**Driverless tillage robot: one-page brief**

**Who needs it**
- A group of arable farmers wants shallow tillage without a tractor, a driver or diesel.
- We build to order, about 2 machines a year, each for one customer.

**Work**
- Working width at least 2 m, depth to 100 mm, speed up to 0.8 m/s.
- Average power 9 kW on a 96 V system.
- Carries a 100 kg device, such as a seeder, on its deck.
- Works and parks on slopes of 15%.
- Turns within a 4 m headland.
- Its balance, front to rear, can be adjusted from the controls, with no loose ballast.

**Energy**
- No exhaust other than water or air.
- The farm has a 350 bar hydrogen filling point and an electric charger. Either or both may be used.
- An 8-hour day, with at least 1 hour between stops for energy.

**Size and transport**
- At most 3.5 m long and 2.1 m high, for trailer and barn door. At most 2.55 m wide, the road limit.
- Mass: aim for 1,500 kg. The trailer takes 2,000 kg.
- Lashing points for 10 kN each.

**Environment and safety**
- Soil, stones, rain and dust; IP54 for the electrics; -10 to 45 °C.
- Emergency stop to ISO 13850, within reach on both sides and by radio. It must stop every drive.

**Cost**
- Build cost of no more than €200,000 each, bought parts included.

**Who makes it**
- A farm machinery workshop that cuts, turns and welds steel.
- No money for moulds or casting patterns.
- Its milling machine can't take anything as large as a machine frame.

---

## What the soil does to the machine

I estimate 1,720 kg, above the 1,500 kg aim, so I size with the heavier figure. With the 100 kg device the weight is 1,820 × 9.81 = 17.9 kN. Two load cases follow for whatever touches the ground:

- **A:** on rough ground two diagonal supports carry everything, 8.9 kN each, while driving at peak.
- **B:** a stone under the outer end of one support carries half as much again as an even sixth share, 4.5 kN.

## Carrying and tilling with the same parts

| Question | Chosen | Rejected, and why |
|---|---|---|
| Ground drive and tool | Driven cage rollers that carry, steer and till | Two 300 mm tracks plus a rotor: the tracks press 0.6 m of the width and till none of it, and the rotor needs another drive |
| Number of rollers | Six, in three lanes of two | Four rollers 1,150 long: at a grip of 0.6 each needs 0.6 × 17.9 / 4 × 0.25 = 670 N m, above the reducer's 500 |
| Energy | 10 kW fuel cell with a 7.7 kWh battery | Battery alone: 9 kW × 8 h / 0.8 = 90 kWh, about 1,100 kg at 95 kg per 7.7 kWh |
| Balance | The energy tower slides 250 mm each way | A separate ballast weight: the same effect at 1 m takes about 140 kg more |

The front rollers keep pace with the ground. The rear ones turn up to twice as fast, so their bars shear the clods. A speed difference between left and right steers.

Each roller is 500 across and 750 long, with 18 bars. The side rollers stand 640 ahead of and behind the middle, the centre ones 1,265. The lanes cover 2,350 mm, less two unworked strips of 50 mm.

## A drive inside each roller

The motor and a 40:1 planetary reducer lie in a fixed axle tube, which the roller surrounds.

- **Torque needed:** 0.6 × 17.9 kN / 6 × 0.25 m = 450 N m.
- **Torque given:** 12.5 × 40 × 0.94 = 470 N m rated and 940 peak. The reducer takes 500 and 1,100.
- **Speed:** 75 rpm gives 1.96 m/s at the bars. The rear rollers need 1.6.
- **Parking:** each 20 N m brake holds 800 N m through the gears. Six hold 19 kN; a 15% slope pulls 2.7 kN.

Two opposed taper roller bearings, 55 x 90 x 23, carry the hub. The roller's middle is 400 from the leg's face and the middle of the bearing pair 435, so an even load falls within the width of the inner bearing.

In case A the tube, 152.4 x 4, sees √(8.9² + 3.8²) kN × 388 mm / 67.4 cm³ = 56 MPa. Case B gives 4.5 kN × 763 mm / 67.4 cm³ = 51 MPa. The tube's root is the harder place. A 12 mm foot leads the moment into the webs of the leg or arm, yet I estimate about 280 MPa at its weld toe in case A. That has to be measured.

## A short load path through the frame

The cross beam is a box of 5 mm plate, 624 x 300 x 2,344. The legs meet it 350 from the middle, so its wings carry none of the rollers' load. They hold three inverters each and give the device a flat deck. Two low rails on each wing, with holes for M12 bolts every 50 mm, hold the device, so no hole for it lets rain into the beam.

Four tapered outriggers carry the ends of the tower's rails. A 10 kN strap at a tip gives 10 kN × 578 mm / 74 cm³ = 78 MPa at the root, or 106 if it pulls sideways, on 54.7 cm³; S355 yields at 355.

## Centre rollers that lift for the turn

The centre rollers would scrub hardest in a turn, being twice as far out. Each hangs from an arm that swings 15° each way, which lifts it 103 mm or lowers it 87 mm.

A 15 kN screw actuator moves the arm. Its lever about the pivot is 161 mm at the least, with the arm lifted. Case A there asks for (8.9 × 0.414 + 3.8 × 0.374) / 0.161 = 32 kN; the screw holds 40. The swing uses 91 of its 100 mm stroke.

## The sliding tower

Battery, fuel cell, gas and controls form one tower of about 520 kg. It runs on four track rollers, captive in channels with 3 mm of room for grit. Bronze pads guide it sideways and scrape the track. The slope asks 520 × 9.81 × 0.15 = 0.8 kN of the actuator, plus friction; it gives 5 kN. Full travel moves the machine's centre of gravity by 520 / 1,720 × 250 = 76 mm.

## Materials for two machines a year

With no moulds or patterns, nearly everything starts as flat plate, tube or bar.

| Pieces | Material | Process | What it asks of the shape |
|---|---|---|---|
| Beam, outriggers, arms | S355 | Laser, saw, weld | Flat plates; tabs locate the beam |
| Spine with pivot sleeve | S355 | Welded, then bored | Bored loose, since the frame won't fit the mill |
| Roller bars | Wear steel 450 HB | Laser | Straight bars in notched rings |
| Rings, hub discs | S355 | Laser; hub bore milled | Flat |
| Bearing housings | C45 | Turned, seats ground | Both cup seats in one holding |
| Stub shafts | 42CrMo4 | Turned, hobbed, ground | A neck where the hob runs out |
| Rails; guide pads | Stainless 304; phosphor bronze | Sawn; milled | Bare running faces |
| Tower frame | S235 | Laser, saw, weld | Plate ends on square tubes |
| Side boxes, panels | DC01 | Laser, fold | Open fronts with screwed covers |
| Hoods | Stainless 304 | Laser, fold | Slots cut before folding |

Motors, reducers, bearings, actuators, inverters, fuel cell, battery, hydrogen tanks and valves, and all controls but the stop relay board are bought. All six rollers use the same drive set, which keeps the build cost down.

## Power, hoses and the stop

The 96 V pairs, 24 V, signals and coolant cross to the frame in two energy chains, one at each end of the tower. Bus boxes in the wings feed the inverters. Cables and hoses reach each motor inside its leg or arm, behind a round hatch.

Four stop buttons and a radio receiver share a two-channel loop. The two on the tower's lids lie about 730 mm in from the beam's ends, across the device's deck and between turning rollers. So each end of the beam has another on a post, 827 mm above the bar tips, where the guard still pulls off over it. Its four cores run in the enable lead, which spares the energy chains a further lead.
The loop's relays drop the main contactors, the tank valves and the torque enable, and the brakes close.

## Building and servicing

1. Weld the frame, arms, carriage and tower apart.
2. Pin on the arms, slide the inverters into the beam and screw the stop buttons to their posts.
3. Slide each gear motor into its tube, bolt on the hub, then the cage.
4. Roll the carriage into the rails and bolt in the stops.
5. Lower the finished tower onto it; add chains, guard, aerials and hoods.

A cage comes off outward after eight M12 bolts. The guard's halves pull off sideways to free the battery and the side boxes.

## Check against the brief

| Target | Verdict |
|---|---|
| Width 2 m | Met: 2.35 m, with two 50 mm strips left between lanes |
| Depth 100 mm | Room met: the lowest arm corner is at least 121 above its bar tips. Tilth to be tested |
| 0.8 m/s | Speed met: the rear bars need 1.6 of 1.96 m/s. The power that heavy soil asks at that speed is to be tested |
| 9 kW, 96 V | To be tested: of the cell's 10 kW, its blower, the pump and the fans take up to 0.8 + 0.15 + 0.4 = 1.35 kW, and the battery has to cover the rest |
| 100 kg device | Met: on a 300 mm strip of deck, 1,000 N × 614 / 4 gives 123 of the 355 MPa at which S355 yields. Friction alone wouldn't hold the device on rough ground, so it is bolted to the wing's two rails |
| 15% slope | Drive and brakes met; grip to be tested |
| 4 m headland | Sweeps 3.2 m with the centre rollers lifted; turning on soil to be tested |
| Balance | To be tested; 76 mm is a modest shift |
| 1 h between fillings, 8 h day | To be tested: 34 l × 0.024 kg/l × 33.3 kWh/kg × 0.45 / (9 + 1.35) kW = 1.2 h, so several fillings a day |
| Only water or air as exhaust | Not shown: the cell gives off water and damp air, but its maker has to state how much hydrogen its purges add. The relief valves vent hydrogen through the left pipe in a fault |
| 3.5 x 2.55 x 2.1 m | Met: 3.12 with arms lifted, 2.36, 1.83 |
| Mass | 1,500 kg aim missed by about 220 kg; the 2,000 kg limit is met by estimate. Saving that much means lightening frame, rollers and tower together, so we ask the farmers before release: will 1,720 kg do? |
| Lashing 10 kN | To be tested: the outriggers are strong enough, but the M12 rings, and the 5 mm beam walls that hold four of them, are unproven |
| IP54 | To be tested. The tower is ventilated and open to rain, so it relies on sealed units and the gasketed side boxes |
| -10 to 45 °C | To be tested. Still to be worked out: whether two 7 kW radiators shed the cell's 10 × 0.55 / 0.45 = 12 kW and the drives' heat at 45 °C, and how the water drain stays open in frost |
| ISO 13850 | Reach met: the lids' buttons alone would miss it by about 730 mm, but those on the posts lie 1,172 - 1,166 = 6 mm in from the beam's ends, at hand height above the rollers. The rest is to be tested |
| €200,000 | Not costed; flat plate, no moulds and six equal drives serve it. Bought parts and workshop hours have to be added up before release |

The weakest spots are the welds at the axle feet and where each arm meets its cross tube, each at an estimated 280 MPa in case A. Their fatigue life has to be worked out from measured loads before release; if it is too short, the walls that they join must be made thicker. Both weak spots come from hanging rollers from one side, which keeps their other end open for removal.

design.py (build123d, millimetres) builds the pieces and their assembly, and ends with product, the parts list, where each made piece names the folder of its shop programs. Its other words: bodies: what moves as one, the first standing still; joins: how the copies of a body hold; joints: a tree, each at 0 in the pose drawn; stops: copies that meet at the end of a range; loops: pins that close a linkage; couples: gears, screws, belts and cables; rolls: how it runs on the floor; cables: drawn only; order: each copy with the way it comes from, and how far; show: about six seconds of the product at work; along: threaded on before the wire is fixed; digs: goes into the ground; carries: the load of its use; yearly: how many are made in a year; spec: the ratings, loads, sizes and flows of such a product; drives: what moves each axis; tools: tool points with their payload. Part 1 of 5:

FILE: design.py
"""Driverless tillage robot: six driven cage rollers in three lanes under a sliding fuel cell tower.

The boom end (-x) is the front and -y the left side. The undercarriage repeats after half a turn about z.
"""
import math

from build123d import *


def sin(degrees):
    return math.sin(math.radians(degrees))


def cos(degrees):
    return math.cos(math.radians(degrees))


def tan(degrees):
    return math.tan(math.radians(degrees))


def corners(x, y, cx=0, cy=0):
    return [(cx + i * x, cy + j * y) for i in (-1, 1) for j in (-1, 1)]


def circle(diameter, count, start=0):
    return [(diameter / 2 * cos(start + 360 * i / count), diameter / 2 * sin(start + 360 * i / count)) for i in range(count)]


# ---- Stock and holes
SHEET, WALL, PLATE, HEAVY, LUG = 2, 3, 5, 10, 15
CLEAR = {3: 3.4, 5: 5.5, 6: 6.6, 8: 9, 10: 11, 12: 13.5, 16: 16.5}
PITCH = {3: 0.5, 5: 0.8, 6: 1, 8: 1.25, 10: 1.5, 12: 1.75, 16: 2}
SLOT_PLAY, LEAD_IN = 0.3, 1
POWER_D, STACK_D, SUPPLY_D, AUX_D, SIGNAL_D, DATA_D, THIN_D, HOSE_D = 17, 15, 12, 10, 9, 7, 5, 12  # cables, and the motors' coolant hose

# ---- Cage roller; its stations run along the axle from the face of the leg or arm
ROLLER_D, ROLLER_START, ROLLER_L = 500, 25, 750
BARS, BAR_H, BAR_TIP_R = 18, 35, 14
RING_OD, RING_ID, RING_INSET = 464, 390, 75
INNER_RING_ID = 370  # the ring that overhangs the hub disc is the deeper one
SPOKES, SPOKE_ROOT, SPOKE_TIP, DISC_HUB_D, DISC_T = 6, 90, 60, 220, 15
HUB_SPIGOT, HUB_PCD, HUB_BOLTS = 110, 160, 8  # 110 wheel spigot with M12 bolts
AXLE_Z, SIDE_X, CENTRE_X, LANE_Y = ROLLER_D / 2, 640, 1265, 400

# ---- Roller drive
AXLE_D, AXLE_WALL, AXLE_L = 152.4, 4, 335
AXLE_FOOT_W, AXLE_FOOT_T, AXLE_FOOT_R = 162, 12, 20  # a doubler leads the tube's moment into the webs of the leg or arm
AXLE_TUBE_L = AXLE_L - AXLE_FOOT_T
FLANGE_D, FLANGE_T, FLANGE_SCREWS = 210, 20, 8
FLANGE_HOLES = circle(186, FLANGE_SCREWS, -67.5)
PILOT_D, PILOT_L = 150, 5
PILOT_BORE = PILOT_D + 0.2  # the flange shrinks when it is welded to its tube
REDUCER_D, REDUCER_L, REDUCER_FLANGE, REDUCER_NOSE, RATIO = 140, 130, 12, 120, 40
MOTOR_D, MOTOR_L, MOTOR_FLANGE, MOTOR_PCD, MOTOR_SPIGOT = 136, 140, 12, 120, 95
MOTOR_SHAFT, MOTOR_SHAFT_L, ROTOR_D, TAIL_D, BRAKE_L, RESOLVER_L = 24, 40, 84, 104, 35, 28
MOTOR_SOCKETS = {  # angled sockets and hose tails on the motor's tail: x, y, diameter, and how far behind it their axes lie
    "motor": (0, 24, 40, 67), "resolver": (0, -10, 24, 46), "in": (12, -34, 16, 46), "out": (-10, -34, 16, 70)}
SOCKET_REACH, RELEASE_AT = 30, (-32, 0)  # the release screw frees the brake for towing
HOUSING_D, HOUSING_L, HOUSING_FLANGE = 130, 133, 18
BEARING_BORE, BEARING_D, BEARING_W, CUP_W = 55, 90, 23, 17.5  # ISO 355 taper roller bearing 32011
INNER_BEARING, OUTER_BEARING, SHOULDER_D = 25, 88, 78  # from the housing's flange face
SEAL_BORE, SEAL_D, SEAL_W, LABYRINTH_D, LABYRINTH_L = 70, 100, 12, 118, 8
SHAFT_END, NECK_D, THREAD_START, THREAD_END = -55, 40, 10, 27
MODULE, TEETH, FLANK, SPLINE_L, SPLINE_PLAY = 1.5, 30, 25, 45, 0.06  # involute spline, cut with a gear hob; the reducer is ordered to suit
SPLINE_D, SPLINE_ROOT = MODULE * (TEETH + 2), MODULE * (TEETH - 2.5)
HUB_D, HUB_T, HUB_GAP, LOCK_NUT_T = 190, 18, 3, 11
SHAFT_TIGHT, CUP_TIGHT, SPIGOT_PLAY, HUB_PLAY = 0.02, 0.02, 0.04, 0.1
REDUCER_AT = AXLE_L + FLANGE_T
MOTOR_AT = REDUCER_AT - REDUCER_L
HOUSING_AT = REDUCER_AT + REDUCER_FLANGE
HUB_FACE = HOUSING_L + HUB_GAP + HUB_T
DISC_AT = HOUSING_AT + HUB_FACE
TAIL_AT = MOTOR_AT - MOTOR_L - BRAKE_L - RESOLVER_L

# ---- Cross beam
BEAM_L, BEAM_W, BEAM_H, DECK_Z = 624, 2344, 300, 672
BEAM_X, BELLY_Z = BEAM_L / 2, DECK_Z - BEAM_H
TAB_W, TAB_SUNK, TAB_Y = 40, 3, [s * (400 + 220 * i) for s in (-1, 1) for i in range(4)]
RIM_W, BULKHEAD_Y, LUG_TIE_H = 40, (300, 395), 80  # a bulkhead stands behind each side wall of the legs
GASKET_T, GASKET_GAP, SPACER_D = 3, 2, 20  # sponge, squeezed by a third until the spacers bear
WALL_Y = BEAM_W / 2 - PLATE - GASKET_GAP
COVER_HOLES = [(i * (BEAM_X - PLATE - RIM_W / 2), j * (BEAM_H / 2 - PLATE - RIM_W / 2)) for i in (-1, 0, 1) for j in (-1, 1)]
VENT_AT, VENT_D = (-250, 100), 12
DEVICE_RAIL, DEVICE_RAIL_AT, DEVICE_HOLES = (440, 40), (290, -835), [(50 * i, 22) for i in range(-4, 5)]
STOP_POST, STOP_POST_Y, STOP_CASE, STOP_CASE_UP = (60, 185), -1075, (72, 50), 155  # low enough for the guard to pull off over it
STOP_CASE_HOLES, STOP_ENTRY, STOP_ENTRY_L = [(-20, 0), (20, 0)], 27, 18
STOP_LEAD_Y = STOP_POST_Y - HEAVY - STOP_ENTRY
LASHING_Y, LASHING_Z, LASHING_LEAN = 990, 640, 25
BEAM_GLANDS = {  # y, z and thread
    "plus": (-150, 620, 25), "minus": (-110, 620, 25), "control": (-72, 620, 16), "return": (-135, 560, 20), "power": (-90, 560, 20), "enable": (-50, 570, 12),
    "lift": (65, 570, 16), "motor": (-205, 490, 25), "resolver": (-245, 490, 16), "out": (-245, 455, 20)}
SHIFT_GLAND = (-10, 550, 16)  # for the shift actuator's lead in the front wall, and plugged in the rear one
TRAY_L, TRAY_W, TRAY_Y = 500, 460, -880
TRAY_HOLES = corners(225, 212)
INVERTER, INVERTER_AT = (150, 230, 75), [(165 * i, -75) for i in (-1, 0, 1)]
INVERTER_HOLES = corners(65, 105)
BUS_BOX, BUS_BOX_AT, BUS_BOX_HOLES = (480, 70, 40), (0, 165), [(-230, 0), (230, 0)]
POWER_SOCKET_D, SIGNAL_SOCKET_D = 30, 20
BUS_BOX_SOCKETS = {  # x, and the lead's diameter
    "plus": (88, POWER_D), "minus": (50, POWER_D), "control": (14, SIGNAL_D), "power": (-78, SUPPLY_D), "enable": (-104, THIN_D), "shift": (-130, SIGNAL_D), "lift": (-156, SIGNAL_D), "stop": (185, THIN_D)}

# ---- Outriggers, rails and carriage
OUTRIGGER_Y, OUTRIGGER_W, OUTRIGGER_X, OUTRIGGER_ROOT, OUTRIGGER_TIP = 220, 80, 875, 135, 45
OUTRIGGER_L = OUTRIGGER_X - BEAM_X
OUTRIGGER_SLOPE = math.degrees(math.atan2(OUTRIGGER_ROOT - OUTRIGGER_TIP, OUTRIGGER_L))
OUTRIGGER_TIE_H = 120  # a hollow section carries each pair of outriggers on through the cross beam, level with their soles
TIE_X, TIE_W = 740, 60  # the energy chains, which end here, roll by half of the tower's travel
FRAME_BOND, TOWER_BOND = (TIE_X - 15, 70), (403, 10)
RAIL_H, RAIL_W, RAIL_T, RAIL_L, RAIL_Y = 60, 40, 5, 1770, 254  # laser-welded channel with parallel flanges; the rollers have 3 of room in it
RAIL_Z = DECK_Z + RAIL_H / 2
TRAVEL = 250  # each way
TRACK_D, TRACK_W, TRACK_STUD, TRACK_X = 47, 24, 20, 440  # KR 47 track roller
STUD_L, STUD_THREAD_L, STUD_WASHER_T = 40.5, 21, 8  # the washer covers the stud's plain shank
TRACK_Z, STUD_HOLE = DECK_Z + RAIL_T + TRACK_D / 2, TRACK_STUD + 0.02
CARRIAGE_X, CARRIAGE_Y, CARRIAGE_Z0, FLOOR_Z = 560, 210, 680, 775
CARRIAGE_BAR, CARRIAGE_BOLT_X, CARRIAGE_BOLT_Y = (60, 20), 482, (-150, -50, 50, 150)
PAD_L, PAD_H, PAD_PLAY, PAD_SCREW_X, PAD_SEAT, PAD_BORE = 60, 45, 1, 16, 18, 15  # the pads scrape the track ahead of the rollers
PAD_SHIM = 2  # chosen from 0 to 4 to suit the gauge of the welded rails
PAD_T, PAD_Z = RAIL_Y - RAIL_T - PAD_PLAY - PAD_SHIM - CARRIAGE_Y, DECK_Z + RAIL_T + PAD_PLAY + PAD_H / 2
BUFFER_D, BUFFER_L, STOP_L, STOP_T, STOP_H, STOP_SCREW_X = 30, 20, 54, 34, 44, (27, 43)
STOP_X, STOP_CORE_L = CARRIAGE_X + TRAVEL + BUFFER_L, 17
ACTUATOR_X, ACTUATOR_Z, ACTUATOR_L = -665, 703, 1030  # between its pins at mid stroke
ACTUATOR_TUBE_L = 620  # it ends short of the rod's fork when this is drawn right in
JAW_W, JAW_R, JAW_L, JAW_GAP, JAW_THROAT, EYE_R = 40, 20, 64, 16, 50, 22
JAW_PIN, JAW_THREAD_L, JAW_HEAD, JAW_WASHER_T = 16, 18, (24, 11, 8), 2.5  # ISO 7379 shoulder screw, plain through both cheeks
EYE_BORE, EYE_TIGHT = 18, 0.04  # reamed for an ISO 3547 wrapped bush

# ---- Legs, spines and arms
LEG_H, LEG_W, LEG_WALL, LEG_R, LEG_SLOPE, LEG_NOSE = 180, 100, 6, 9, 28, 86
PORT_D, HATCH_D, HATCH_HOLES = 116, 160, circle(140, 6)  # the motor's sockets stand in the leg or arm, behind a hatch
HATCH_GASKET, HATCH_GAP = 2, 1.7
LEG_CLAMP_HOLES, LEG_CLAMP_D = HATCH_HOLES[::3], 4.2  # bolts through both walls hold a leg on the mill; the axle foot covers the holes
KEEL_H, KEEL_WALL, LEG_CABLE_Z = 50, 4, 460
LEG_L = (SIDE_X - BEAM_X) / cos(LEG_SLOPE)
LEG_Y = LANE_Y - LEG_W / 2
ARM_SLOPE, ARM_L, ARM_W, ARM_RISE, ARM_SWING = 52, 405, 100, 150, 15
ARM_HEAD, ARM_NOSE, ARM_HEAD_W, ARM_NOSE_W = 55, 86, 114, 192
ARM_TAPER = math.degrees(math.atan2((ARM_NOSE_W - ARM_HEAD_W) / 2, ARM_HEAD + ARM_L + ARM_NOSE))
ARM_STRIP_W = ARM_W - HEAVY - PLATE
PIVOT_X = CENTRE_X - ARM_L * cos(ARM_SLOPE) - ARM_RISE * sin(ARM_SLOPE)
PIVOT_Z = AXLE_Z + ARM_L * sin(ARM_SLOPE) - ARM_RISE * cos(ARM_SLOPE)
YOKE, YOKE_END = 90, -240
YOKE_WALL, YOKE_HEEL = 8, LANE_Y + ARM_W - PLATE  # the tube runs through the arm's inner plate, and is welded to both plates
YOKE_L, YOKE_R, YOKE_Y = YOKE_HEEL - YOKE_END, 2 * YOKE_WALL, (YOKE_HEEL + YOKE_END) / 2
YOKE_PORT_D, YOKE_PORT_Y, BUNDLE = 56, LANE_Y + ARM_W / 2, 0.6  # cables and hoses draw together to pass from the tube into the arm
YOKE_GLANDS = {"motor": (-17, -17, 25), "resolver": (17, -17, 16), "in": (17, 17, 20), "out": (-17, 17, 20)}  # x, z and thread
SPINE, SPINE_WALL, SPINE_SLOPE, SPINE_NOSE = 120, 6, 4, 55
SPINE_L = (PIVOT_X - BEAM_X) / cos(SPINE_SLOPE)
SLEEVE_D, SLEEVE_L, PIN_D, PIN_PLAY, PIN_HEAD_D, PIN_HEAD_T = 70, 200, 40, 0.06, 56, 8
BUSH_D, BUSH_L, BUSH_COLLAR_D, BUSH_COLLAR, BUSH_TIGHT, END_PLAY = 48, 40, 58, 4, 0.08, 0.5
BUSH_ID = PIN_D + 0.06  # it closes to the pin's nominal size when pressed in
GROOVE_W, GROOVE_DEPTH, GREASE_HOLE, GROOVE_AT = 4, 0.8, 3, -18  # grease runs round each bush, and through it to a groove round the pin
NIPPLE_Y, NIPPLE_THREAD = SLEEVE_L / 2 + GROOVE_AT, 6  # DIN 71412
SEAL_CORD = 5.5  # an O-ring on each bush's collar closes the gap between sleeve and lug
PIN_FLAT, KEEPER, KEEPER_HOLES = 22, (66, 26, 8), [(-20, 35), (20, 35)]  # a keeper on the lug bears on the flat of the pin's head
LUG_EARS = 25  # the lug under the energy chain ends so far past the yoke tube's middle, and stays below its top
LUG_Y, LUG_R, LUG_CORNER = SLEEVE_L / 2 + BUSH_COLLAR + END_PLAY, 60, 25
LUG_BORE = PIN_D + 0.15  # the lugs are bored singly, and welded on a mandrel
PIN_L = 2 * (LUG_Y + LUG)
LEVER_L, LINK_X, LINK_Z = 180, 365, 420
LIFT_TUBE_L, LIFT_ROD_D, LIFT_STROKE, LIFT_MOTOR_UP, LIFT_MOTOR_END = 425, 36, 100, 85, 300
LINK_Y, LEVER_EYE = LUG_Y + LUG / 2, (LEVER_L * sin(ARM_SLOPE), -LEVER_L * cos(ARM_SLOPE))


def link_length(swing):
    """Between the lift actuator's pins when the arm is lifted by swing."""
    return math.hypot(PIVOT_X + LEVER_L * sin(swing) - LINK_X, PIVOT_Z - LEVER_L * cos(swing) - LINK_Z)


LINK_L = link_length(0)
LINK_SLOPE = math.degrees(math.asin((LINK_Z - PIVOT_Z + LEVER_L) / LINK_L))
LINK_TRAVEL = (link_length(-ARM_SWING) - LINK_L, link_length(ARM_SWING) - LINK_L)

# ---- Tower frame
TOWER_X, TOWER_Y, ROOF_Z, ROOF_Y = 455, 360, 1500, 200
BASE_Z, INSIDE_X, LEDGE_X = FLOOR_Z + PLATE, TOWER_X - PLATE, 505
TUBE, SHOULDER_Z, ROOF_TUBE, ROOF_TUBE_Y = 40, 1227, 30, 178
POST_X, POST_Y = INSIDE_X - TUBE / 2, TOWER_Y - TUBE / 2
CRADLE_X, CRADLE_MID_Y, BEARER_X, SHELF_Z = 230, 40, INSIDE_X - 1.5 * TUBE, 953
BRACE_X, BRACE_Y, BRACE_W = 400, 170, 40  # a zigzag between radiators and cylinder ties each roof rail to both cradle bars
PORTAL_KNEE, PORTAL_NECK, NOTCH_Y, BRACKET_Z = 1275, 1400, 85, 1485
DRAIN = (380, 290)
FLOOR_WINDOW = (380, 360, 30)  # lightens the floor between the carriage plates; the battery covers it
DOOR_Y, DOOR_Z, DOOR_LAP = 272, (800, 1158), 28
DOOR_HOLES = [(s * 258, 874 + 54 * i) for s in (-1, 1) for i in range(6)] + [(86 * i, 1144) for i in range(-2, 3)]
RIB_Y, RIB_EDGE, RIB_HOLE, RIB_T = 282, [(352, 790), (360, 900), (325, 1155)], (312, 990), 8  # bowed ribs beside the rear panel
GABLE = [(198, 1242), (198, 1353), (143, 1393)]
WINDOW = [(176, 1264), (176, 1342), (135, 1371)]  # hatch to the regulator and the radiator hoses
GABLE_HOLES = [(-150, 1253), (150, 1253), (-100, 1382), (100, 1382)]
BRACKET_HOLES, BRACKET_L, BRACKET_DROP, BRACKET_T = [(60 * i, 1440) for i in (-1, 0, 1)], 185, 70, 8
BRACKET_BAR_Z, OUTLET_Y, OUTLET_Z = (1422, 1478), (-62, -78), BRACKET_Z + 5
RECEPTACLE_AT, RECEPTACLE_SCREW_Y = (290, 1245), (-15, 15)
CLAMP_X, CLAMP_SCREW_Y, CLAMP, CLAMP_GAP, CLAMP_PLAY = (40, 150), 32, (30, 86, 55), 0.5, 0.2

# ---- Hoods
HOOD_L, HOOD_W, HOOD_H, HOOD_TILT, HOOD_Y, HOOD_Z = 920, 290, 175, 36, 303, 1388
HOOD_SLOTS, HOOD_SLOT_PITCH, HOOD_SLOT_W, HOOD_SLOT_EDGE = 37, 24, 8, 24
HOOD_RETURN, HOOD_OPEN, CATCH_L, CATCH_W = 45, 55, 20, 40
HINGE_X, HINGE_W, HINGE_R, HINGE_UP, HINGE_SCREW_X, HINGE_SCREW_UP, HINGE_SCREW_Y = 415, 60, 7, 38, 16, 68, 148
HINGE_Y = HOOD_Y - (HOOD_W / 2 + HINGE_R) * cos(HOOD_TILT) + HINGE_UP * sin(HOOD_TILT)
HINGE_Z = HOOD_Z + (HOOD_W / 2 + HINGE_R) * sin(HOOD_TILT) + HINGE_UP * cos(HOOD_TILT)
CATCH_Y = HOOD_Y + HOOD_W / 2 * cos(HOOD_TILT) - HOOD_H / 2 * sin(HOOD_TILT) + CATCH_L
CATCH_Z = HOOD_Z - HOOD_W / 2 * sin(HOOD_TILT) - HOOD_H / 2 * cos(HOOD_TILT)
LATCH_Z, LATCH_SCREW_Z, LATCH_W = 1150, (1095, 1120), 24
LATCH_Y = CATCH_Y + 3
BUMPER_D, BUMPER_H, BUMPER_SQUEEZE, BUMPER_Y, REST_W = 16, 10, 1, 380, 24  # the latches draw the catches down on rubber bumpers
REST_Z = CATCH_Z - SHEET + BUMPER_SQUEEZE - BUMPER_H
STAY_X, STAY_FOOT, STAY_HEAD = 438, (338, 1246), (-65, 53)  # the foot is on the portal; the head is measured from the middle of the hood's end
STAY_EYE_D, STAY_EYE_W, STAY_PIN_D, STAY_TUBE_D, STAY_TUBE_L, STAY_COLLAR = 16, 8, 8, 14, 205, 60


def stay_span(opened):
    """From the stay's foot to its head when the hood is opened so far."""
    head = Vector(STAY_HEAD).rotate(Axis.Z, -HOOD_TILT) + Vector(HOOD_Y - HINGE_Y, HOOD_Z - HINGE_Z)
    return head.rotate(Axis.Z, opened) + Vector(HINGE_Y, HINGE_Z) - Vector(STAY_FOOT)


STAY_L, STAY_SPARE = stay_span(0).length, 6  # the shut hood lies on its bumpers before the stay bottoms
STAY_TRAVEL = stay_span(HOOD_OPEN).length - STAY_L

# ---- Side boxes and guard
BOX_X, BOX_Y, BOX_TOP, BOX_SLOPE, BOX_FLANGE_X, SIGN_H = 394, 501, 1104, 18, 445, 144
BOX_BACK, BOX_SCREW_Z, SIDE_WALL_TOP = TOWER_Y + WALL, (810, 930, 1040), 1185
BOX_FRONT = BOX_Y - SHEET - GASKET_GAP  # the whole front is a cover, which lifts out between the guard and the lid's drip edge
BOX_DEPTH, BOX_RIM, LID_DRIP, BOX_TAB_X = BOX_FRONT - BOX_BACK, 32, 7, (-250, 250)
FRONT_W, FRONT_H, FRONT_Z = 2 * BOX_X, BOX_TOP - BASE_Z - SHEET - 3, (BASE_Z + SHEET + BOX_TOP - 3) / 2
FRONT_HOLES = [(i * (BOX_X - 2 * SHEET - BOX_RIM / 2) / 3, j * (FRONT_H - BOX_RIM) / 2) for j in (-1, 1) for i in (-3, -1, 1, 3)]
FRONT_WINDOW, CLINCH_HOLE = (FRONT_W - 4 * SHEET - 2 * BOX_RIM, FRONT_H - 2 * BOX_RIM), 6.4
LID_L = (BOX_DEPTH + LID_DRIP) / cos(BOX_SLOPE)
BUTTON_D, STOP_BUTTON_X, PUSH_BUTTON_X, BUTTON_UP = 22, 20, (130, -165), 81
BUTTON_SEAL_T, BUTTON_SEAT = 1, SHEET + 0.8
GUARD_D, GUARD_BEND, GUARD_SIDE, GUARD_END = 70, 140, (490, 550, 920), (545, 290, 820)
GUARD_FOOT_X, GUARD_FOOT_Y, GUARD_FOOT_L, GUARD_GAP = 464, 100, 160, 2
GUARD_FOOT_W = round(GUARD_END[0] - math.sqrt((GUARD_D / 2) ** 2 - (GUARD_END[2] - BASE_Z - LUG) ** 2) - GUARD_FOOT_X, 1)
GUARD_PATH = [(GUARD_END[0], GUARD_GAP / 2, GUARD_END[2]), GUARD_END, GUARD_SIDE]
GUARD_PATH += [(-x, y, z) for x, y, z in reversed(GUARD_PATH)]  # the ring is two halves that pull off sideways to free the side boxes and the battery
LANE_D, CHAIN_LANES, FITTING_L = 40, (-60, -20, 20, 60), 20
LOOP_Y, LOOP_X, LOOP_R, LOOP_FOOT_Z = -90, 930, 115, 696
JUNCTION, JUNCTION_Z, JUNCTION_HOLES, FOOT_CLAMP = (216, 90, 83), 905, corners(92, 30), (35, 170, 48)
LOOP_HEAD_X, LOOP_HEAD_Z, LOOP_LANES = TOWER_X + SHEET + JUNCTION[2], 884, [LOOP_Y + y for y in CHAIN_LANES]

# ---- Roof
DRUM_X, DRUM_D, DRUM_H, FAN_D, FAN_HOLES = 212, 380, 157, 310, circle(345, 4, 45)
DRUM_DRAIN_D, DRUM_DRAIN_Z = 8, 7
GRILLE_D, GRILLE_SCREW_R, DRUM_TAB, DRUM_TAB_TURN = 384, 177, (24, 22), 22.5
GRILLE_SLOT, GRILLE_WEB, GRILLE_RADII, GRILLE_SPOKES = 18, 4, range(46, 160, 22), 4
PIPE_D, PIPE_Y, PIPE_BELOW, PIPE_RISE, PIPE_R, PIPE_BEND, PIPE_END, PIPE_REACH, PIPE_SCREW_X = 50, 135, 30, 180, 100, 40, 100, 66, 44
BEACON_Z, BEACON_POST_W, BEACON_POST_Y, BEACON_SCREW_Y = 1663, 36, 26, (52, 76)
BOOM, BOOM_L, ANTENNA_X, ANTENNA_BOLT = 40, 750, -1187, 15.875  # 5/8-11 antenna mount
WHIP_X, WHIP_H, MAST_H = -425, 260, 295
PLUG_D, PLUG_L, PLUG_COLLAR = PIPE_D - 2 * SHEET - 0.2, 8, 6  # the pipes' lower ends are closed by turned plugs
AIR_SPIGOT, SPIGOT_BORE, SPIGOT_L, COOLANT_SPIGOT = 22, 18, 35, 16  # for hoses of 22 and 16 bore
VENT_BODY, VENT_BORE, VENT_L, VENT_FLOOR = 38, 24, 240, 14  # the left pipe's plug hangs down as a manifold, with a drained sump under its ports
VENT_PORT_D, VENT_PORTS = 12, (-120, -160, -200)  # M12 x 1.5 for taper unions; each lies lower than the relief that feeds it
CAP_AT, CAP_L, CAP_TIGHT = 38, 16, 0.6  # the blow-off cap sits in the left pipe's mouth, level with its lower lip
DETECTOR_AT, DETECTOR_HOLES = (-420, 70), [(0, -22), (0, 22)]  # over the tank valves
FAN_LEAD, LAMP_LEAD, LEAD_D, LEAD_LIP = 175, (170, 1200), 14, 0.75
LAMP_SHELF_Y, LAMP_SHELF_Z, LAMP_SHELF_L, LAMP_SHELF_SCREWS = (185, 350), 1160, 178, [(205, 1215), (305, 1215)]
FILTER_D, FILTER_L, FILTER_AT, FILTER_PORT, FILTER_SCREWS = 120, 172, (525, 255, 1281), (40, 1202), [(-25, 0), (25, 0)]
LAMP, LAMP_AT, LAMP_SCREWS = (45, 185, 145), (611, 287), [(0, -45), (0, 45)]

# ---- What the covers hide: sizes, places and fixing holes
BATTERY, BATTERY_HOLES = (700, 520, 125), corners(220, 130)
SHELF_X, SHELF_Y, SHELF_LIP, SHELF_SCREW_Y = 405, 310, 32, 250
STACK, STACK_X, STACK_FEET, MOUNT_H = (500, 330, 180), -90, corners(210, 130), 20
STACK_POSTS, STACK_POST_Z = (35, 0), 1010  # plus and minus, far enough from the converter for their leads to follow the rubber mounts
BLOWER_AT, PUMP_AT, ION_AT, TRAP_AT, BASE_HOLES = (290, 130), (290, -130), (-90, -240), (-90, 240), [(-35, 0), (35, 0)]
CYLINDER_D, CYLINDER_L, CYLINDER_X, CYLINDER_Y, CYLINDER_Z, SADDLE_SCREW_Y = 200, 760, 30, 284, 1362, 24
RADIATOR, SHROUD_H, RADIATOR_PORTS = (330, 316, 50), 60, [(-145, -60), (-145, 60)]
HEADER, HEADER_Y, HEADER_HOLES = (84, 86, 95), -57, [(-12, -27), (12, -27)]  # it hangs from the roof, and is filled to above the radiators
FILLER_D, FILLER_CAP, FILLER_Y = 44, 50, -66  # its cap stands between the drums' rims
CABINET = {  # size, and x and z on its wall as seen from outside
    "controller": ((240, 110, 60), (-230, 1005)), "computer": ((220, 110, 70), (230, 1005)), "starter": ((220, 66, 110), (-230, 850)), "charger": ((160, 66, 60), (230, 850)),
    "converter": ((280, 200, 105), (-215, 940)), "fuse box": ((250, 124, 110), (80, 1000)), "supply": ((120, 200, 70), (295, 940))}
LEFT_UNITS, RIGHT_UNITS = ("controller", "computer", "starter", "charger"), ("converter", "fuse box", "supply")
UNIT_BASE, UNIT_CORNER, SOCKET_H, SOCKET_RIM = 6, 24, 6, 2  # each unit is screwed on from the front, and all its sockets are inside the box
ENTRY_Z, ENTRY_OUT, ENTRY_MARGIN, ENTRY_LIP = 1105, 50, 6, 3
WALL_PORT_D, WALL_PORT_Z = THIN_D + 6, 916


def top_row(**leads):
    return {name: (x, ENTRY_Z, ENTRY_OUT, d) for name, (x, d) in leads.items()}


WALL_LEADS = {  # x and z where a lead or hose passes the wall, how far from the wall its socket is, and its diameter
    "controller": top_row(load=(-316, SUPPLY_D), front_fan=(-300, DATA_D), detector=(-288, THIN_D), regulator=(-277, THIN_D), front_loop=(-262, SIGNAL_D), battery=(-246, DATA_D),
                          stack=(-232, DATA_D), rear_loop=(-217, SIGNAL_D), pump=(-202, DATA_D), lamp=(-190, THIN_D), beacon=(-179, THIN_D), rear_fan=(-167, DATA_D)),
    "computer": top_row(whip=(264, THIN_D), antenna=(278, THIN_D), radar=(292, THIN_D), mast=(306, THIN_D)),
    "converter": top_row(blower=(-320, AUX_D), blower_data=(-304, THIN_D), outflow=(-280, AUX_D), inflow=(-258, AUX_D), plus=(-225, STACK_D), minus=(-198, STACK_D), stack=(-170, DATA_D)),
    "supply": top_row(rear_loop=(270, SUPPLY_D), front_loop=(295, SUPPLY_D), load=(320, SUPPLY_D)),
    "fuse box": {"rear_plus": (40, 876, 55, POWER_D), "rear_minus": (80, 876, 55, POWER_D), "front_plus": (160, 876, 55, POWER_D), "front_minus": (120, 876, 55, POWER_D),
                 "battery_plus": (40, 842, 90, POWER_D), "battery_minus": (80, 842, 90, POWER_D),
                 "contactors": (25, 912, 22, THIN_D), "stop": (50, 912, 22, THIN_D), "charger": (75, 912, 22, THIN_D)}}
TOP, BOTTOM, LEFT, RIGHT = (0, 1), (0, -1), (-1, 0), (1, 0)
BOX_LEADS = {  # the face of each other socket, its x or z there, how far from the wall it is, and its lead's diameter
    "controller": {"starter": (BOTTOM, -230, 30, DATA_D), "computer": (BOTTOM, -150, 45, DATA_D), "board": (RIGHT, 1000, 25, DATA_D), "key": (RIGHT, 1022, 40, DATA_D)},
    "computer": {"controller": (BOTTOM, 160, 55, DATA_D)},
    "starter": {"controller": (TOP, -300, 30, DATA_D), "key": (TOP, -200, 90, DATA_D), "charger": (RIGHT, 850, 60, DATA_D)},
    "charger": {"starter": (LEFT, 850, 30, DATA_D), "fuse box": (TOP, 200, 30, THIN_D)},
    "converter": {"fuse box plus": (RIGHT, 880, 45, STACK_D), "fuse box minus": (RIGHT, 880, 85, STACK_D), "fuse box": (TOP, -110, 90, THIN_D), "button": (TOP, -148, 88, THIN_D)},
    "fuse box": {"plus": (BOTTOM, -5, 45, STACK_D), "minus": (BOTTOM, -5, 85, STACK_D), "supply": (BOTTOM, 165, 90, AUX_D), "converter": (TOP, -10, 90, THIN_D),
                 "stop button": (TOP, 50, 50, DATA_D), "button": (TOP, 110, 50, THIN_D)},
    "supply": {"fuse box": (LEFT, 880, 45, AUX_D)}}
SWITCH_WINDOW, SWITCH_UP, SWITCH_RIM, SWITCH_X = (160, 76), 8, 10, 40  # isolator and charging socket lie open in a window of the right cover, above the guard
SWITCH_GASKET, SWITCH_GAP = 5, 3.5  # sponge between the fuse box's collar and the cover
SWITCH_AT = (CABINET["fuse box"][1][0], CABINET["fuse box"][1][1] + SWITCH_UP - FRONT_Z)
BOARD, BOARD_T, BOARD_AT, BOARD_HOLES, STANDOFF_D, STANDOFF_L = (160, 110), 2, (5, 1005), corners(75, 50), 4.2, 12
BOARD_HOLE_D, PLUG_H = 3.2, 9
BOARD_PLUGS = {"supply": (-55, 45), "left stop": (-20, 45), "reset": (50, 45),
               "right stop": (-55, -45), "contactors": (-30, -45), "front enable": (-8, -45), "valves": (10, -45), "rear enable": (28, -45), "radio stop": (53, -45)}
# A grommet lies under each of the board's lower plugs, and one over the charger
WALL_PORTS = [(BOARD_AT[0] + x, WALL_PORT_Z) for x, z in BOARD_PLUGS.values() if z < 0] + [(BOX_LEADS["charger"]["fuse box"][1], WALL_PORT_Z)]

UP = (Align.CENTER, Align.CENTER, Align.MIN)
DOWN = (Align.CENTER, Align.CENTER, Align.MAX)
FROM_X = (Align.MIN, Align.CENTER)
FROM_Y = (Align.CENTER, Align.MIN)


# ---- Sketch helpers

def bends(points, radii):
    """For each corner of a polyline: where its arc starts, its middle and its end."""
    points, arcs = [Vector(p) for p in points], []
    for before, here, after, radius in zip(points, points[1:], points[2:], radii):
        a, b = (here - before).normalized(), (after - here).normalized()
        half = a.get_angle(b) / 2
        arcs.append((here - a * radius * tan(half), here + (b - a).normalized() * radius * (1 / cos(half) - 1), here + b * radius * tan(half)))
    return arcs


def rounded(points, radii):
    """The edges of a polyline with rounded corners."""
    edges, last = [], Vector(points[0])
    for start, middle, end in bends(points, radii):
        if (start - last).length > 1e-6:
            edges.append(Edge.make_line(last, start))
        edges.append(Edge.make_three_point_arc(start, middle, end))
        last = end
    return edges + [Edge.make_line(last, points[-1])]


def folded(points, thickness, radius):
    """The section of a bent sheet: one face runs through the points, and the metal lies to their left."""
    points = [Vector(p) for p in points]
    lefts = [Vector(0, 0, 1).cross((b - a).normalized()) for a, b in zip(points, points[1:])]
    mitres = [lefts[0], *((a + b) / (1 + a.dot(b)) for a, b in zip(lefts, lefts[1:])), lefts[-1]]
    other = [p + m * thickness for p, m in zip(points, mitres)]
    outside = [a.cross(b).Z > 0 for a, b in zip(lefts, lefts[1:])]
    edges = rounded(points, [radius + thickness * o for o in outside]) + rounded(other, [radius + thickness * (not o) for o in outside])
    face = Face(Wire(edges + [Edge.make_line(points[0], other[0]), Edge.make_line(points[-1], other[-1])]))
    return face if face.normal_at().Z > 0 else -face


def outline(points):
    face = Face(Wire.make_polygon([Vector(p) for p in points]))
    return face if face.normal_at().Z > 0 else -face


def mirrored(points):
    """A right half, bottom to top, closed by its mirror image."""
    return [*points, *((-x, y) for x, y in reversed(points))]


def half_section(points):
    """Diameters and heights, as a face to revolve about z."""
    return Plane.XZ * outline([(d / 2, z) for d, z in points])


def box_section(width, height, wall, radius=None):
    radius = radius or 2 * wall
    with BuildSketch(mode=Mode.PRIVATE) as section:
        RectangleRounded(width, height, radius)
        RectangleRounded(width - 2 * wall, height - 2 * wall, radius - wall, mode=Mode.SUBTRACT)
    return section.sketch


def holes(points, diameter, plane=Plane.XY, depth=None):
    """Drills the part being built: right through, or to a depth from the plane."""
    with Locations(*[plane * Pos(p) for p in points]):
        Hole(diameter / 2, depth)


def bosses(points, diameter, height, plane=Plane.XY):
    """Stands round bosses on a plane of the part being built."""
    with Locations(*[plane * Pos(p) for p in points]):
        Cylinder(diameter / 2, height, align=UP)


def make_strip(length, width, thickness, radius=0):
    """A plain plate, from x = 0."""
    with BuildPart() as strip:
        with BuildSketch():
            if radius:
                RectangleRounded(length, width, radius, align=FROM_X)
            else:
                Rectangle(length, width, align=FROM_X)
        extrude(amount=thickness)
    return strip.part


def make_cap(length, width, radius):
    """Closes a tube; it stands back 2 all round for the weld."""
    with BuildPart() as cap:
        with BuildSketch():
            RectangleRounded(length - 4, width - 4, radius - 2)
        extrude(amount=PLATE)
    return cap.part


def make_square_tube(size, wall, length, top=(), diameter=0):
    """Along x about its middle, with holes in its top wall."""
    with BuildPart() as tube:
        extrude(Plane.YZ * box_section(size, size, wall), length / 2, both=True)
        if top:
            holes([(x, 0) for x in top], diameter, Plane.XY.offset(size / 2), wall + 1)
    return tube.part


# ---- Cage roller

def make_roller_bar():
    with BuildPart() as bar:
        with BuildSketch():
            RectangleRounded(ROLLER_L, BAR_H, BAR_TIP_R)
        extrude(amount=HEAVY)
    return bar.part


def notched_disc():
    with BuildSketch(mode=Mode.PRIVATE) as disc:
        Circle(RING_OD / 2)
        with PolarLocations(ROLLER_D / 2 - BAR_H, BARS):
            Rectangle(BAR_H, HEAVY + SLOT_PLAY, align=FROM_X, mode=Mode.SUBTRACT)
    return disc.sketch


def make_roller_ring(bore=RING_ID):
    with BuildPart() as ring:
        extrude(notched_disc(), HEAVY)
        Hole(bore / 2)
    return ring.part


def make_inner_ring():
    return make_roller_ring(INNER_RING_ID)


def make_hub_disc():
    spoke = outline([(0, -SPOKE_ROOT / 2), (DISC_HUB_D / 2 - 15, -SPOKE_ROOT / 2), (RING_ID / 2, -SPOKE_TIP / 2),
                     (RING_ID / 2, SPOKE_TIP / 2), (DISC_HUB_D / 2 - 15, SPOKE_ROOT / 2), (0, SPOKE_ROOT / 2)])
    with BuildPart() as disc:
        extrude(notched_disc(), DISC_T)
        with BuildSketch() as windows:
            Circle(RING_ID / 2)
            Circle(DISC_HUB_D / 2, mode=Mode.SUBTRACT)
            with PolarLocations(0, SPOKES):
                add(spoke, mode=Mode.SUBTRACT)
            fillet(windows.vertices(), 12)
        extrude(amount=DISC_T, mode=Mode.SUBTRACT)
        with Locations(Plane.XY.reverse()):
            CounterSinkHole(HUB_SPIGOT / 2, HUB_SPIGOT / 2 + LEAD_IN, counter_sink_angle=90)
        holes(circle(HUB_PCD, HUB_BOLTS), CLEAR[12])
    return disc.part


# ---- Roller drive

def make_axle_foot():
    """Welded to the leg or arm all round, and in the port."""
    with BuildPart() as foot:
        with BuildSketch():
            RectangleRounded(AXLE_FOOT_W, AXLE_FOOT_W, AXLE_FOOT_R)
        extrude(amount=AXLE_FOOT_T)
        Hole(PORT_D / 2)
    return foot.part


def make_axle_tube():
    with BuildPart() as tube:
        Cylinder(AXLE_D / 2, AXLE_TUBE_L, align=UP)
        Hole(AXLE_D / 2 - AXLE_WALL)
    return tube.part


AXLE_FLANGE_BORE = [(PILOT_BORE + 2, FLANGE_T), (PILOT_BORE, FLANGE_T - 1), (PILOT_BORE, FLANGE_T - PILOT_L), (REDUCER_D + 2, FLANGE_T - PILOT_L), (REDUCER_D + 2, 0)]
AXLE_FLANGE_SKIN = [(FLANGE_D - 2, 0), (FLANGE_D, 1), (FLANGE_D, FLANGE_T - 1), (FLANGE_D - 2, FLANGE_T)]


def make_axle_flange():
    with BuildPart() as flange:
        revolve(half_section(AXLE_FLANGE_SKIN + AXLE_FLANGE_BORE))
        holes(FLANGE_HOLES, CLEAR[10])
    return flange.part


CUP_SEAT, SEAL_AT = BEARING_D - CUP_TIGHT, OUTER_BEARING + BEARING_W + 1
HOUSING_SKIN = [(FLANGE_D - 2, 0), (FLANGE_D, 1), (FLANGE_D, HOUSING_FLANGE - 1), (FLANGE_D - 2, HOUSING_FLANGE), (HOUSING_D + 8, HOUSING_FLANGE),
                (HOUSING_D, HOUSING_FLANGE + 4), (HOUSING_D, HOUSING_L - 1), (HOUSING_D - 2, HOUSING_L)]
HOUSING_NOSE_BORE = [(LABYRINTH_D, HOUSING_L), (LABYRINTH_D, HOUSING_L - LABYRINTH_L), (SEAL_D + 2, HOUSING_L - LABYRINTH_L), (SEAL_D, HOUSING_L - LABYRINTH_L - 1),
                     (SEAL_D, SEAL_AT), (CUP_SEAT + 2, SEAL_AT), (CUP_SEAT, SEAL_AT - 1), (CUP_SEAT, OUTER_BEARING), (SHOULDER_D, OUTER_BEARING)]
HOUSING_BACK_BORE = [(SHOULDER_D, INNER_BEARING + BEARING_W), (CUP_SEAT, INNER_BEARING + BEARING_W), (CUP_SEAT, INNER_BEARING + 2), (BEARING_D + 2, INNER_BEARING),
                     (BEARING_D + 2, PILOT_L + 2), (REDUCER_NOSE, PILOT_L + 2), (REDUCER_NOSE, 1), (REDUCER_NOSE + 2, 0)]


def make_bearing_housing():
    with BuildPart() as housing:
        revolve(half_section(HOUSING_SKIN + HOUSING_NOSE_BORE + HOUSING_BACK_BORE))
        holes(FLANGE_HOLES, 10)
    return housing.part


CONE_SEAT, HUB_SEAT, HUB_BACK, SPLINE_END = BEARING_BORE + SHAFT_TIGHT, HUB_SPIGOT - HUB_PLAY, HOUSING_L + HUB_GAP, SHAFT_END + SPLINE_L
SHAFT_NECK = [(NECK_D + 4, SPLINE_END), (NECK_D, SPLINE_END + 2), (NECK_D, THREAD_START - 2), (NECK_D + 4, THREAD_START)]  # the hob runs out in it
SHAFT_STEM = [(SPLINE_D - 2, SHAFT_END), (SPLINE_D, SHAFT_END + 1), (SPLINE_D, SPLINE_END), *SHAFT_NECK, (BEARING_BORE - 3, THREAD_START), (BEARING_BORE, THREAD_START + 1.5),
              (BEARING_BORE, THREAD_END), (BEARING_BORE - 3, THREAD_END), (BEARING_BORE - 3, THREAD_END + 4), (CONE_SEAT - 1, THREAD_END + 4), (CONE_SEAT, THREAD_END + 5),
              (CONE_SEAT, OUTER_BEARING + BEARING_W), (SEAL_BORE - 2, OUTER_BEARING + BEARING_W), (SEAL_BORE, OUTER_BEARING + BEARING_W + 2),
              (SEAL_BORE, HOUSING_L - LABYRINTH_L + 2), (LABYRINTH_D - 2, HOUSING_L - LABYRINTH_L + 2), (LABYRINTH_D - 2, HUB_BACK), (HUB_D - 2, HUB_BACK), (HUB_D, HUB_BACK + 1)]
SHAFT_HUB = [(HUB_D, HUB_FACE - 1), (HUB_D - 2, HUB_FACE), (HUB_SEAT, HUB_FACE), (HUB_SEAT, HUB_FACE + DISC_T + 1), (HUB_SEAT - 2, HUB_FACE + DISC_T + 2)]


def tooth_gap(root, tip, backlash):
    """The room between two teeth of the spline, on the x axis."""
    def involute(diameter):
        angle = math.acos(MODULE * TEETH * cos(FLANK) / diameter)
        return math.tan(angle) - angle

    def on_flank(diameter, side):
        angle = (math.pi / 2 + backlash / MODULE) / TEETH + involute(diameter) - involute(MODULE * TEETH)
        return Vector(diameter / 2 * math.cos(angle), side * diameter / 2 * math.sin(angle))

    flanks = [Edge.make_three_point_arc(*(on_flank(d, side) for d in (root, MODULE * TEETH, tip))) for side in (1, -1)]
    face = Face(Wire(flanks + [Edge.make_line(on_flank(d, 1), on_flank(d, -1)) for d in (root, tip)]))
    return face if face.normal_at().Z > 0 else -face


def make_stub_shaft():
    with BuildPart() as shaft:
        revolve(half_section([(0, SHAFT_END), *SHAFT_STEM, *SHAFT_HUB, (0, SHAFT_HUB[-1][1])]))
        holes(circle(HUB_PCD, HUB_BOLTS), 12)
        with BuildSketch(Plane.XY.offset(SHAFT_END)):
            with PolarLocations(0, TEETH, 180 / TEETH):
                add(tooth_gap(SPLINE_ROOT, SPLINE_D + 0.5, SPLINE_PLAY))
        extrude(amount=SPLINE_L + 2, mode=Mode.SUBTRACT)
    return shaft.part


def make_bearing_cone():
    """Inner ring with its rollers; its back face is z = 0."""
    with BuildPart() as cone:
        revolve(half_section([(BEARING_BORE + 2, 0), (71, 0), (71, 4), (83.9, BEARING_W - CUP_W), (75.9, 20), (62, 21), (62, BEARING_W),
                              (BEARING_BORE + 2, BEARING_W), (BEARING_BORE, BEARING_W - 1), (BEARING_BORE, 1)]))
    return cone.part


def make_bearing_cup():
    with BuildPart() as cup:
        revolve(half_section([(84, BEARING_W - CUP_W), (BEARING_D, BEARING_W - CUP_W), (BEARING_D, BEARING_W - 1), (BEARING_D - 2, BEARING_W), (76, BEARING_W), (76, 20)]))
    return cup.part


def make_shaft_seal():
    with BuildPart() as seal:
        revolve(half_section([(SEAL_D + 0.3, 0), (SEAL_D + 0.3, SEAL_W), (SEAL_BORE + 2, SEAL_W), (SEAL_BORE - 0.6, 6), (SEAL_BORE + 3, 3), (SEAL_BORE + 8, 3),
                              (SEAL_BORE + 8, 9), (SEAL_D - 6, 9), (SEAL_D - 6, 0)]))
    return seal.part


def make_lock_nut():
    with BuildPart() as nut:
        revolve(half_section([(BEARING_BORE, 0), (75, 0), (75, LOCK_NUT_T - 3), (67, LOCK_NUT_T), (BEARING_BORE, LOCK_NUT_T)]))
        with PolarLocations(37.5, 4):
            Box(6, 7, LOCK_NUT_T, align=UP, mode=Mode.SUBTRACT)
    return nut.part


def make_reducer_case():
    """z = 0 is the face that sits on the axle flange."""
    nose, pilot = REDUCER_NOSE - SPIGOT_PLAY, PILOT_D - SPIGOT_PLAY
    with BuildPart() as case:
        revolve(half_section([(MOTOR_SPIGOT, -REDUCER_L), (REDUCER_D, -REDUCER_L), (REDUCER_D, 1 - PILOT_L), (pilot, 1 - PILOT_L), (pilot, 0), (FLANGE_D, 0),
                              (FLANGE_D, REDUCER_FLANGE), (nose, REDUCER_FLANGE), (nose, REDUCER_FLANGE + PILOT_L), (70.1, REDUCER_FLANGE + PILOT_L), (70.1, 0),
                              (116, 0), (116, -84), (40.1, -84), (40.1, 4 - REDUCER_L), (MOTOR_SPIGOT, 4 - REDUCER_L)]))
        holes(FLANGE_HOLES, CLEAR[10])
        holes(circle(MOTOR_PCD, 4, 45), 8, Plane.XY.offset(-REDUCER_L), 18)
    return case.part


def make_reducer_carrier():
    with BuildPart() as carrier:
        revolve(half_section([(0, -45), (31, -45), (31, -83.5), (115, -83.5), (115, -0.2), (70, -0.2), (70, REDUCER_FLANGE + PILOT_L), (0, REDUCER_FLANGE + PILOT_L)]))
        with BuildSketch(Plane.XY.offset(-44)):
            Circle(SPLINE_D / 2 + 0.3)
            with PolarLocations(0, TEETH, 180 / TEETH):
                add(tooth_gap(SPLINE_ROOT + MODULE, SPLINE_D + 1, 0), mode=Mode.SUBTRACT)
        extrude(amount=REDUCER_L, mode=Mode.SUBTRACT)
    return carrier.part


def make_reducer_sun():
    floor = MOTOR_SHAFT_L + 1 - REDUCER_L
    with BuildPart() as sun:
        revolve(half_section([(MOTOR_SHAFT, 3 - REDUCER_L), (40, 3 - REDUCER_L), (40, -84.2), (30, -84.2), (30, -46), (0, -46), (0, floor), (MOTOR_SHAFT, floor)]))
        with Locations((0, 0, -REDUCER_L)):
            Box(MOTOR_SHAFT / 2 + 3.3, 8, 24, align=(Align.MIN, Align.CENTER, Align.MIN), mode=Mode.SUBTRACT)
    return sun.part


def make_motor_stator():
    """z = 0 is the mounting face."""
    spigot = MOTOR_SPIGOT - SPIGOT_PLAY
    with BuildPart() as stator:
        revolve(half_section([(30.1, 3), (spigot, 3), (spigot, 0), (MOTOR_D, 0), (MOTOR_D, -MOTOR_L), (30.1, -MOTOR_L), (30.1, 10 - MOTOR_L),
                              (ROTOR_D + 2, 10 - MOTOR_L), (ROTOR_D + 2, -MOTOR_FLANGE), (30.1, -MOTOR_FLANGE)]))
        with BuildSketch(Plane.XY.offset(-MOTOR_FLANGE)):
            with PolarLocations(MOTOR_PCD / 2 + 5, 4, 45):
                SlotOverall(25, 15)
        extrude(amount=-MOTOR_L, mode=Mode.SUBTRACT)
        holes(circle(MOTOR_PCD, 4, 45), CLEAR[8])
    return stator.part


def make_motor_rotor():
    tail = -MOTOR_L - BRAKE_L - 18
    with BuildPart() as rotor:
        revolve(half_section([(0, tail), (20, tail), (20, -MOTOR_L), (30, -MOTOR_L), (30, 10.2 - MOTOR_L), (ROTOR_D, 10.2 - MOTOR_L), (ROTOR_D, -MOTOR_FLANGE - 0.2),
                              (30, -MOTOR_FLANGE - 0.2), (30, 3), (MOTOR_SHAFT, 3), (MOTOR_SHAFT, MOTOR_SHAFT_L), (0, MOTOR_SHAFT_L)]))
        with Locations((0, 0, 6)):
            Box(MOTOR_SHAFT / 2 + 3, 8, 17, align=(Align.MIN, Align.CENTER, Align.MIN))
    return rotor.part


def make_motor_brake():
    with BuildPart() as brake:
        revolve(half_section([(21, 0), (TAIL_D, 0), (TAIL_D, -8), (TAIL_D - 8, -8), (TAIL_D - 8, -13), (TAIL_D, -13), (TAIL_D, -BRAKE_L), (21, -BRAKE_L)]))
    return brake.part

def make_motor_resolver():
    """z = 0 is the motor's tail; the sockets swivel, and look along x."""
    with BuildPart() as resolver:
        revolve(half_section([(21, RESOLVER_L), (TAIL_D, RESOLVER_L), (TAIL_D - 8, 0), (0, 0), (0, 8), (21, 8)]))
        for x, y, diameter, depth in MOTOR_SOCKETS.values():
            bosses([(x, y)], diameter, depth + diameter / 2, Plane.XY.offset(-depth - diameter / 2))
            bosses([(y, -depth)], diameter - 4, SOCKET_REACH - x, Plane.YZ.offset(x))
        with BuildSketch():
            with Locations(RELEASE_AT):
                RegularPolygon(6.5, 6, major_radius=False)
        extrude(amount=-10)
    return resolver.part


# ---- Cross beam

def tabbed_plate():
    with BuildSketch(mode=Mode.PRIVATE) as plate:
        Rectangle(BEAM_L - 2 * PLATE, 2 * WALL_Y)
        with Locations(*[(0, y) for y in TAB_Y]):
            Rectangle(BEAM_L - 2 * TAB_SUNK, TAB_W)
    return plate.sketch


def make_deck_plate():
    with BuildPart() as deck:
        extrude(tabbed_plate(), PLATE)
        holes([(0, -STOP_LEAD_Y), (0, STOP_LEAD_Y)], 12)
    return deck.part


def make_belly_plate():
    with BuildPart() as belly:
        extrude(tabbed_plate(), PLATE)
        holes([(s * x, s * (TRAY_Y + y)) for s in (1, -1) for x, y in TRAY_HOLES], CLEAR[8])
    return belly.part


def make_beam_wall():
    with BuildPart() as wall:
        with BuildSketch():
            Rectangle(2 * WALL_Y, BEAM_H, align=FROM_Y)
            with Locations(*[(y, z) for y in TAB_Y for z in (0, BEAM_H)]):
                Rectangle(TAB_W + SLOT_PLAY, 2 * PLATE, mode=Mode.SUBTRACT)
        extrude(amount=PLATE)
        holes([(s * LEG_Y, LEG_CABLE_Z - BELLY_Z) for s in (-1, 1)], 76)
        holes([(s * LASHING_Y, LASHING_Z - BELLY_Z) for s in (-1, 1)], CLEAR[12])
        for y, z, thread in (*BEAM_GLANDS.values(), SHIFT_GLAND):
            holes([(y, z - BELLY_Z)], thread)
    return wall.part


def make_beam_frame(thickness):
    """A plate with a window that fits inside the cross beam."""
    with BuildPart() as frame:
        with BuildSketch():
            Rectangle(BEAM_L - 2 * PLATE, BEAM_H - 2 * PLATE)
            RectangleRounded(BEAM_L - 2 * (PLATE + RIM_W), BEAM_H - 2 * (PLATE + RIM_W), 12, mode=Mode.SUBTRACT)
        extrude(amount=thickness)
    return frame.part


def make_bulkhead():
    return make_beam_frame(PLATE)


def make_spine_tie():
    """Carries the spines' bending moment through the cross beam."""
    return make_square_tube(SPINE, KEEL_WALL, BEAM_L - 2 * PLATE)


def make_outrigger_tie():
    with BuildPart() as tie:
        extrude(Plane.YZ * box_section(OUTRIGGER_W, OUTRIGGER_TIE_H, WALL), BEAM_X - PLATE, both=True)
    return tie.part


def make_lug_tie():
    """Backs a lift actuator's lug from wall to wall."""
    return make_strip(BEAM_L - 2 * PLATE, LUG_TIE_H, PLATE)


def make_beam_rim():
    with BuildPart() as rim:
        add(make_beam_frame(HEAVY))
        holes(COVER_HOLES, 8)
    return rim.part


def make_cover_gasket():
    with BuildPart() as gasket:
        add(make_beam_frame(GASKET_T))
        holes(COVER_HOLES, SPACER_D + 0.5)
    return gasket.part


def make_end_plate():
    with BuildPart() as cover:
        with BuildSketch():
            RectangleRounded(BEAM_L, BEAM_H, 3)
        extrude(amount=PLATE)
        holes(COVER_HOLES, CLEAR[8])
        holes([VENT_AT], VENT_D)
    return cover.part


def make_beam_vent():
    with BuildPart() as vent:
        with BuildSketch():
            RectangleRounded(56, 20, 4)
        extrude(amount=6)
        Cylinder(VENT_D / 2, PLATE, align=DOWN)
    return vent.part


def make_device_rail():
    """The device is bolted to it, so that no hole for it enters the beam."""
    with BuildPart() as rail:
        with BuildSketch():
            Rectangle(*DEVICE_RAIL, align=FROM_Y)
        extrude(amount=PLATE)
        holes(DEVICE_HOLES, CLEAR[12])
    return rail.part


def make_stop_post():
    with BuildPart() as post:
        with BuildSketch():
            Rectangle(*STOP_POST, align=FROM_Y)
        extrude(amount=HEAVY)
        holes([(x, STOP_CASE_UP + y) for x, y in STOP_CASE_HOLES], CLEAR[5])
    return post.part


def make_stop_case():
    """Its back is z = 0, and its lead comes from below."""
    size, depth = STOP_CASE
    with BuildPart() as case:
        with BuildSketch():
            RectangleRounded(size, size, 6)
        extrude(amount=depth)
        bosses([(0, STOP_ENTRY)], 16, STOP_ENTRY_L, Plane.XZ.offset(size / 2))
        holes(STOP_CASE_HOLES, 5, depth=12)
    return case.part


def make_stop_head():
    with BuildPart() as head:
        revolve(half_section([(0, 0), (22, 0), (22, 14), (40, 16), (40, 24), (28, 30), (0, 31)]))
    return head.part


def make_lashing_ring():
    with BuildPart() as ring:
        with BuildLine(Plane.XY.offset(13)) as link:
            CenterArc((0, -18), 18, 0, 180)
            Line((-18, -18), (-18, -56))
            CenterArc((0, -56), 18, 180, 180)
            Line((18, -56), (18, -18))
        with BuildSketch(Plane((18, -30, 13), z_dir=(0, 1, 0))):
            Circle(5)
        sweep(path=link.wire())
        Cylinder(13, 22, align=UP)
        Cylinder(6, 22, align=DOWN)
    return ring.part


def make_cooling_plate():
    with BuildPart() as tray:
        with BuildSketch():
            RectangleRounded(TRAY_L, TRAY_W, 10)
        extrude(amount=HEAVY)
        holes(TRAY_HOLES, 8)
        holes([(cx + x, cy + y) for cx, cy in INVERTER_AT for x, y in INVERTER_HOLES], 6)
        holes([(BUS_BOX_AT[0] + x, BUS_BOX_AT[1] + y) for x, y in BUS_BOX_HOLES], 6)
    return tray.part


INVERTER_SOCKETS = {"motor": (-45, 52), "resolver": (-12, 52), "bus": (44, 25), "data": (14, 25)}


def make_inverter():
    length, width, height = INVERTER
    with BuildPart() as inverter:
        Box(length, width, 8, align=UP)
        with BuildSketch():
            RectangleRounded(length - 6, width - 40, 8)
        extrude(amount=height)
        bosses(INVERTER_SOCKETS.values(), POWER_SOCKET_D, 20, Plane.XZ.offset(-width / 2))
        holes(INVERTER_HOLES, CLEAR[6])
    return inverter.part


def make_bus_box():
    length, width, height = BUS_BOX
    with BuildPart() as box:
        Box(length, width, 8, align=UP)
        Box(length - 40, width, height, align=UP)
        for x, lead in BUS_BOX_SOCKETS.values():
            bosses([(x, 0)], POWER_SOCKET_D if lead == POWER_D else SIGNAL_SOCKET_D, height + 12)
        holes(BUS_BOX_HOLES, CLEAR[6])
    return box.part


def make_gland(thread, cable):
    with BuildPart() as gland:
        with BuildSketch():
            RegularPolygon(thread / 2 + 2, 6, major_radius=False)
        extrude(amount=6)
        revolve(half_section([(0, -8), (thread, -8), (thread, 0), (thread + 2, 0), (thread + 2, 20), (thread - 3, 26), (0, 26)]))
        Hole(cable / 2 + 0.2)
    return gland.part


def make_blanking_plug(thread):
    with BuildPart() as plug:
        with BuildSketch():
            RegularPolygon(thread / 2 + 2, 6, major_radius=False)
        extrude(amount=5)
        Cylinder(thread / 2, 8, align=DOWN)
    return plug.part


def make_grommet(bore, wall, lip=2):
    with BuildPart() as grommet:
        revolve(half_section([(bore - 6, -2), (bore + 2 * lip, -2), (bore + 2 * lip, 0), (bore, 0), (bore, wall), (bore + 2 * lip, wall), (bore + 2 * lip, wall + 2), (bore - 6, wall + 2)]))
    return grommet.part


# ---- Outriggers, legs and spines

def make_outrigger_web():
    with BuildPart() as web:
        extrude(outline([(0, 0), (0, -OUTRIGGER_ROOT), (OUTRIGGER_L, -OUTRIGGER_TIP), (OUTRIGGER_L, 0)]), PLATE)
    return web.part


def make_outrigger_top():
    return make_strip(OUTRIGGER_L, OUTRIGGER_W - 2 * PLATE, PLATE)


def make_outrigger_sole():
    return make_strip(OUTRIGGER_L / cos(OUTRIGGER_SLOPE) - PLATE * tan(OUTRIGGER_SLOPE), OUTRIGGER_W - 2 * PLATE, PLATE)


def make_outrigger_cap():
    with BuildPart() as cap:
        Box(OUTRIGGER_W, OUTRIGGER_TIP, LUG, align=UP)
        Hole(6)
    return cap.part


TIE_L = 2 * OUTRIGGER_Y - OUTRIGGER_W
FOOT_X, FOOT_SCREW_X = TIE_X + TIE_W / 2 - FOOT_CLAMP[0], -13  # the back of the energy chain's fixed end bracket
FOOT_HOLES = [(FOOT_SCREW_X, y) for y in (-40, 0, 40)]
LOOP_FEET = [(FOOT_X + x, LOOP_Y + y) for x, y in FOOT_HOLES]


def make_tie_bar():
    with BuildPart() as tie:
        Box(TIE_W, TIE_L, LUG, align=UP)
        holes([(x - TIE_X, y) for x, y in LOOP_FEET], 6)
        holes([(FRAME_BOND[0] - TIE_X, FRAME_BOND[1])], 5)
    return tie.part
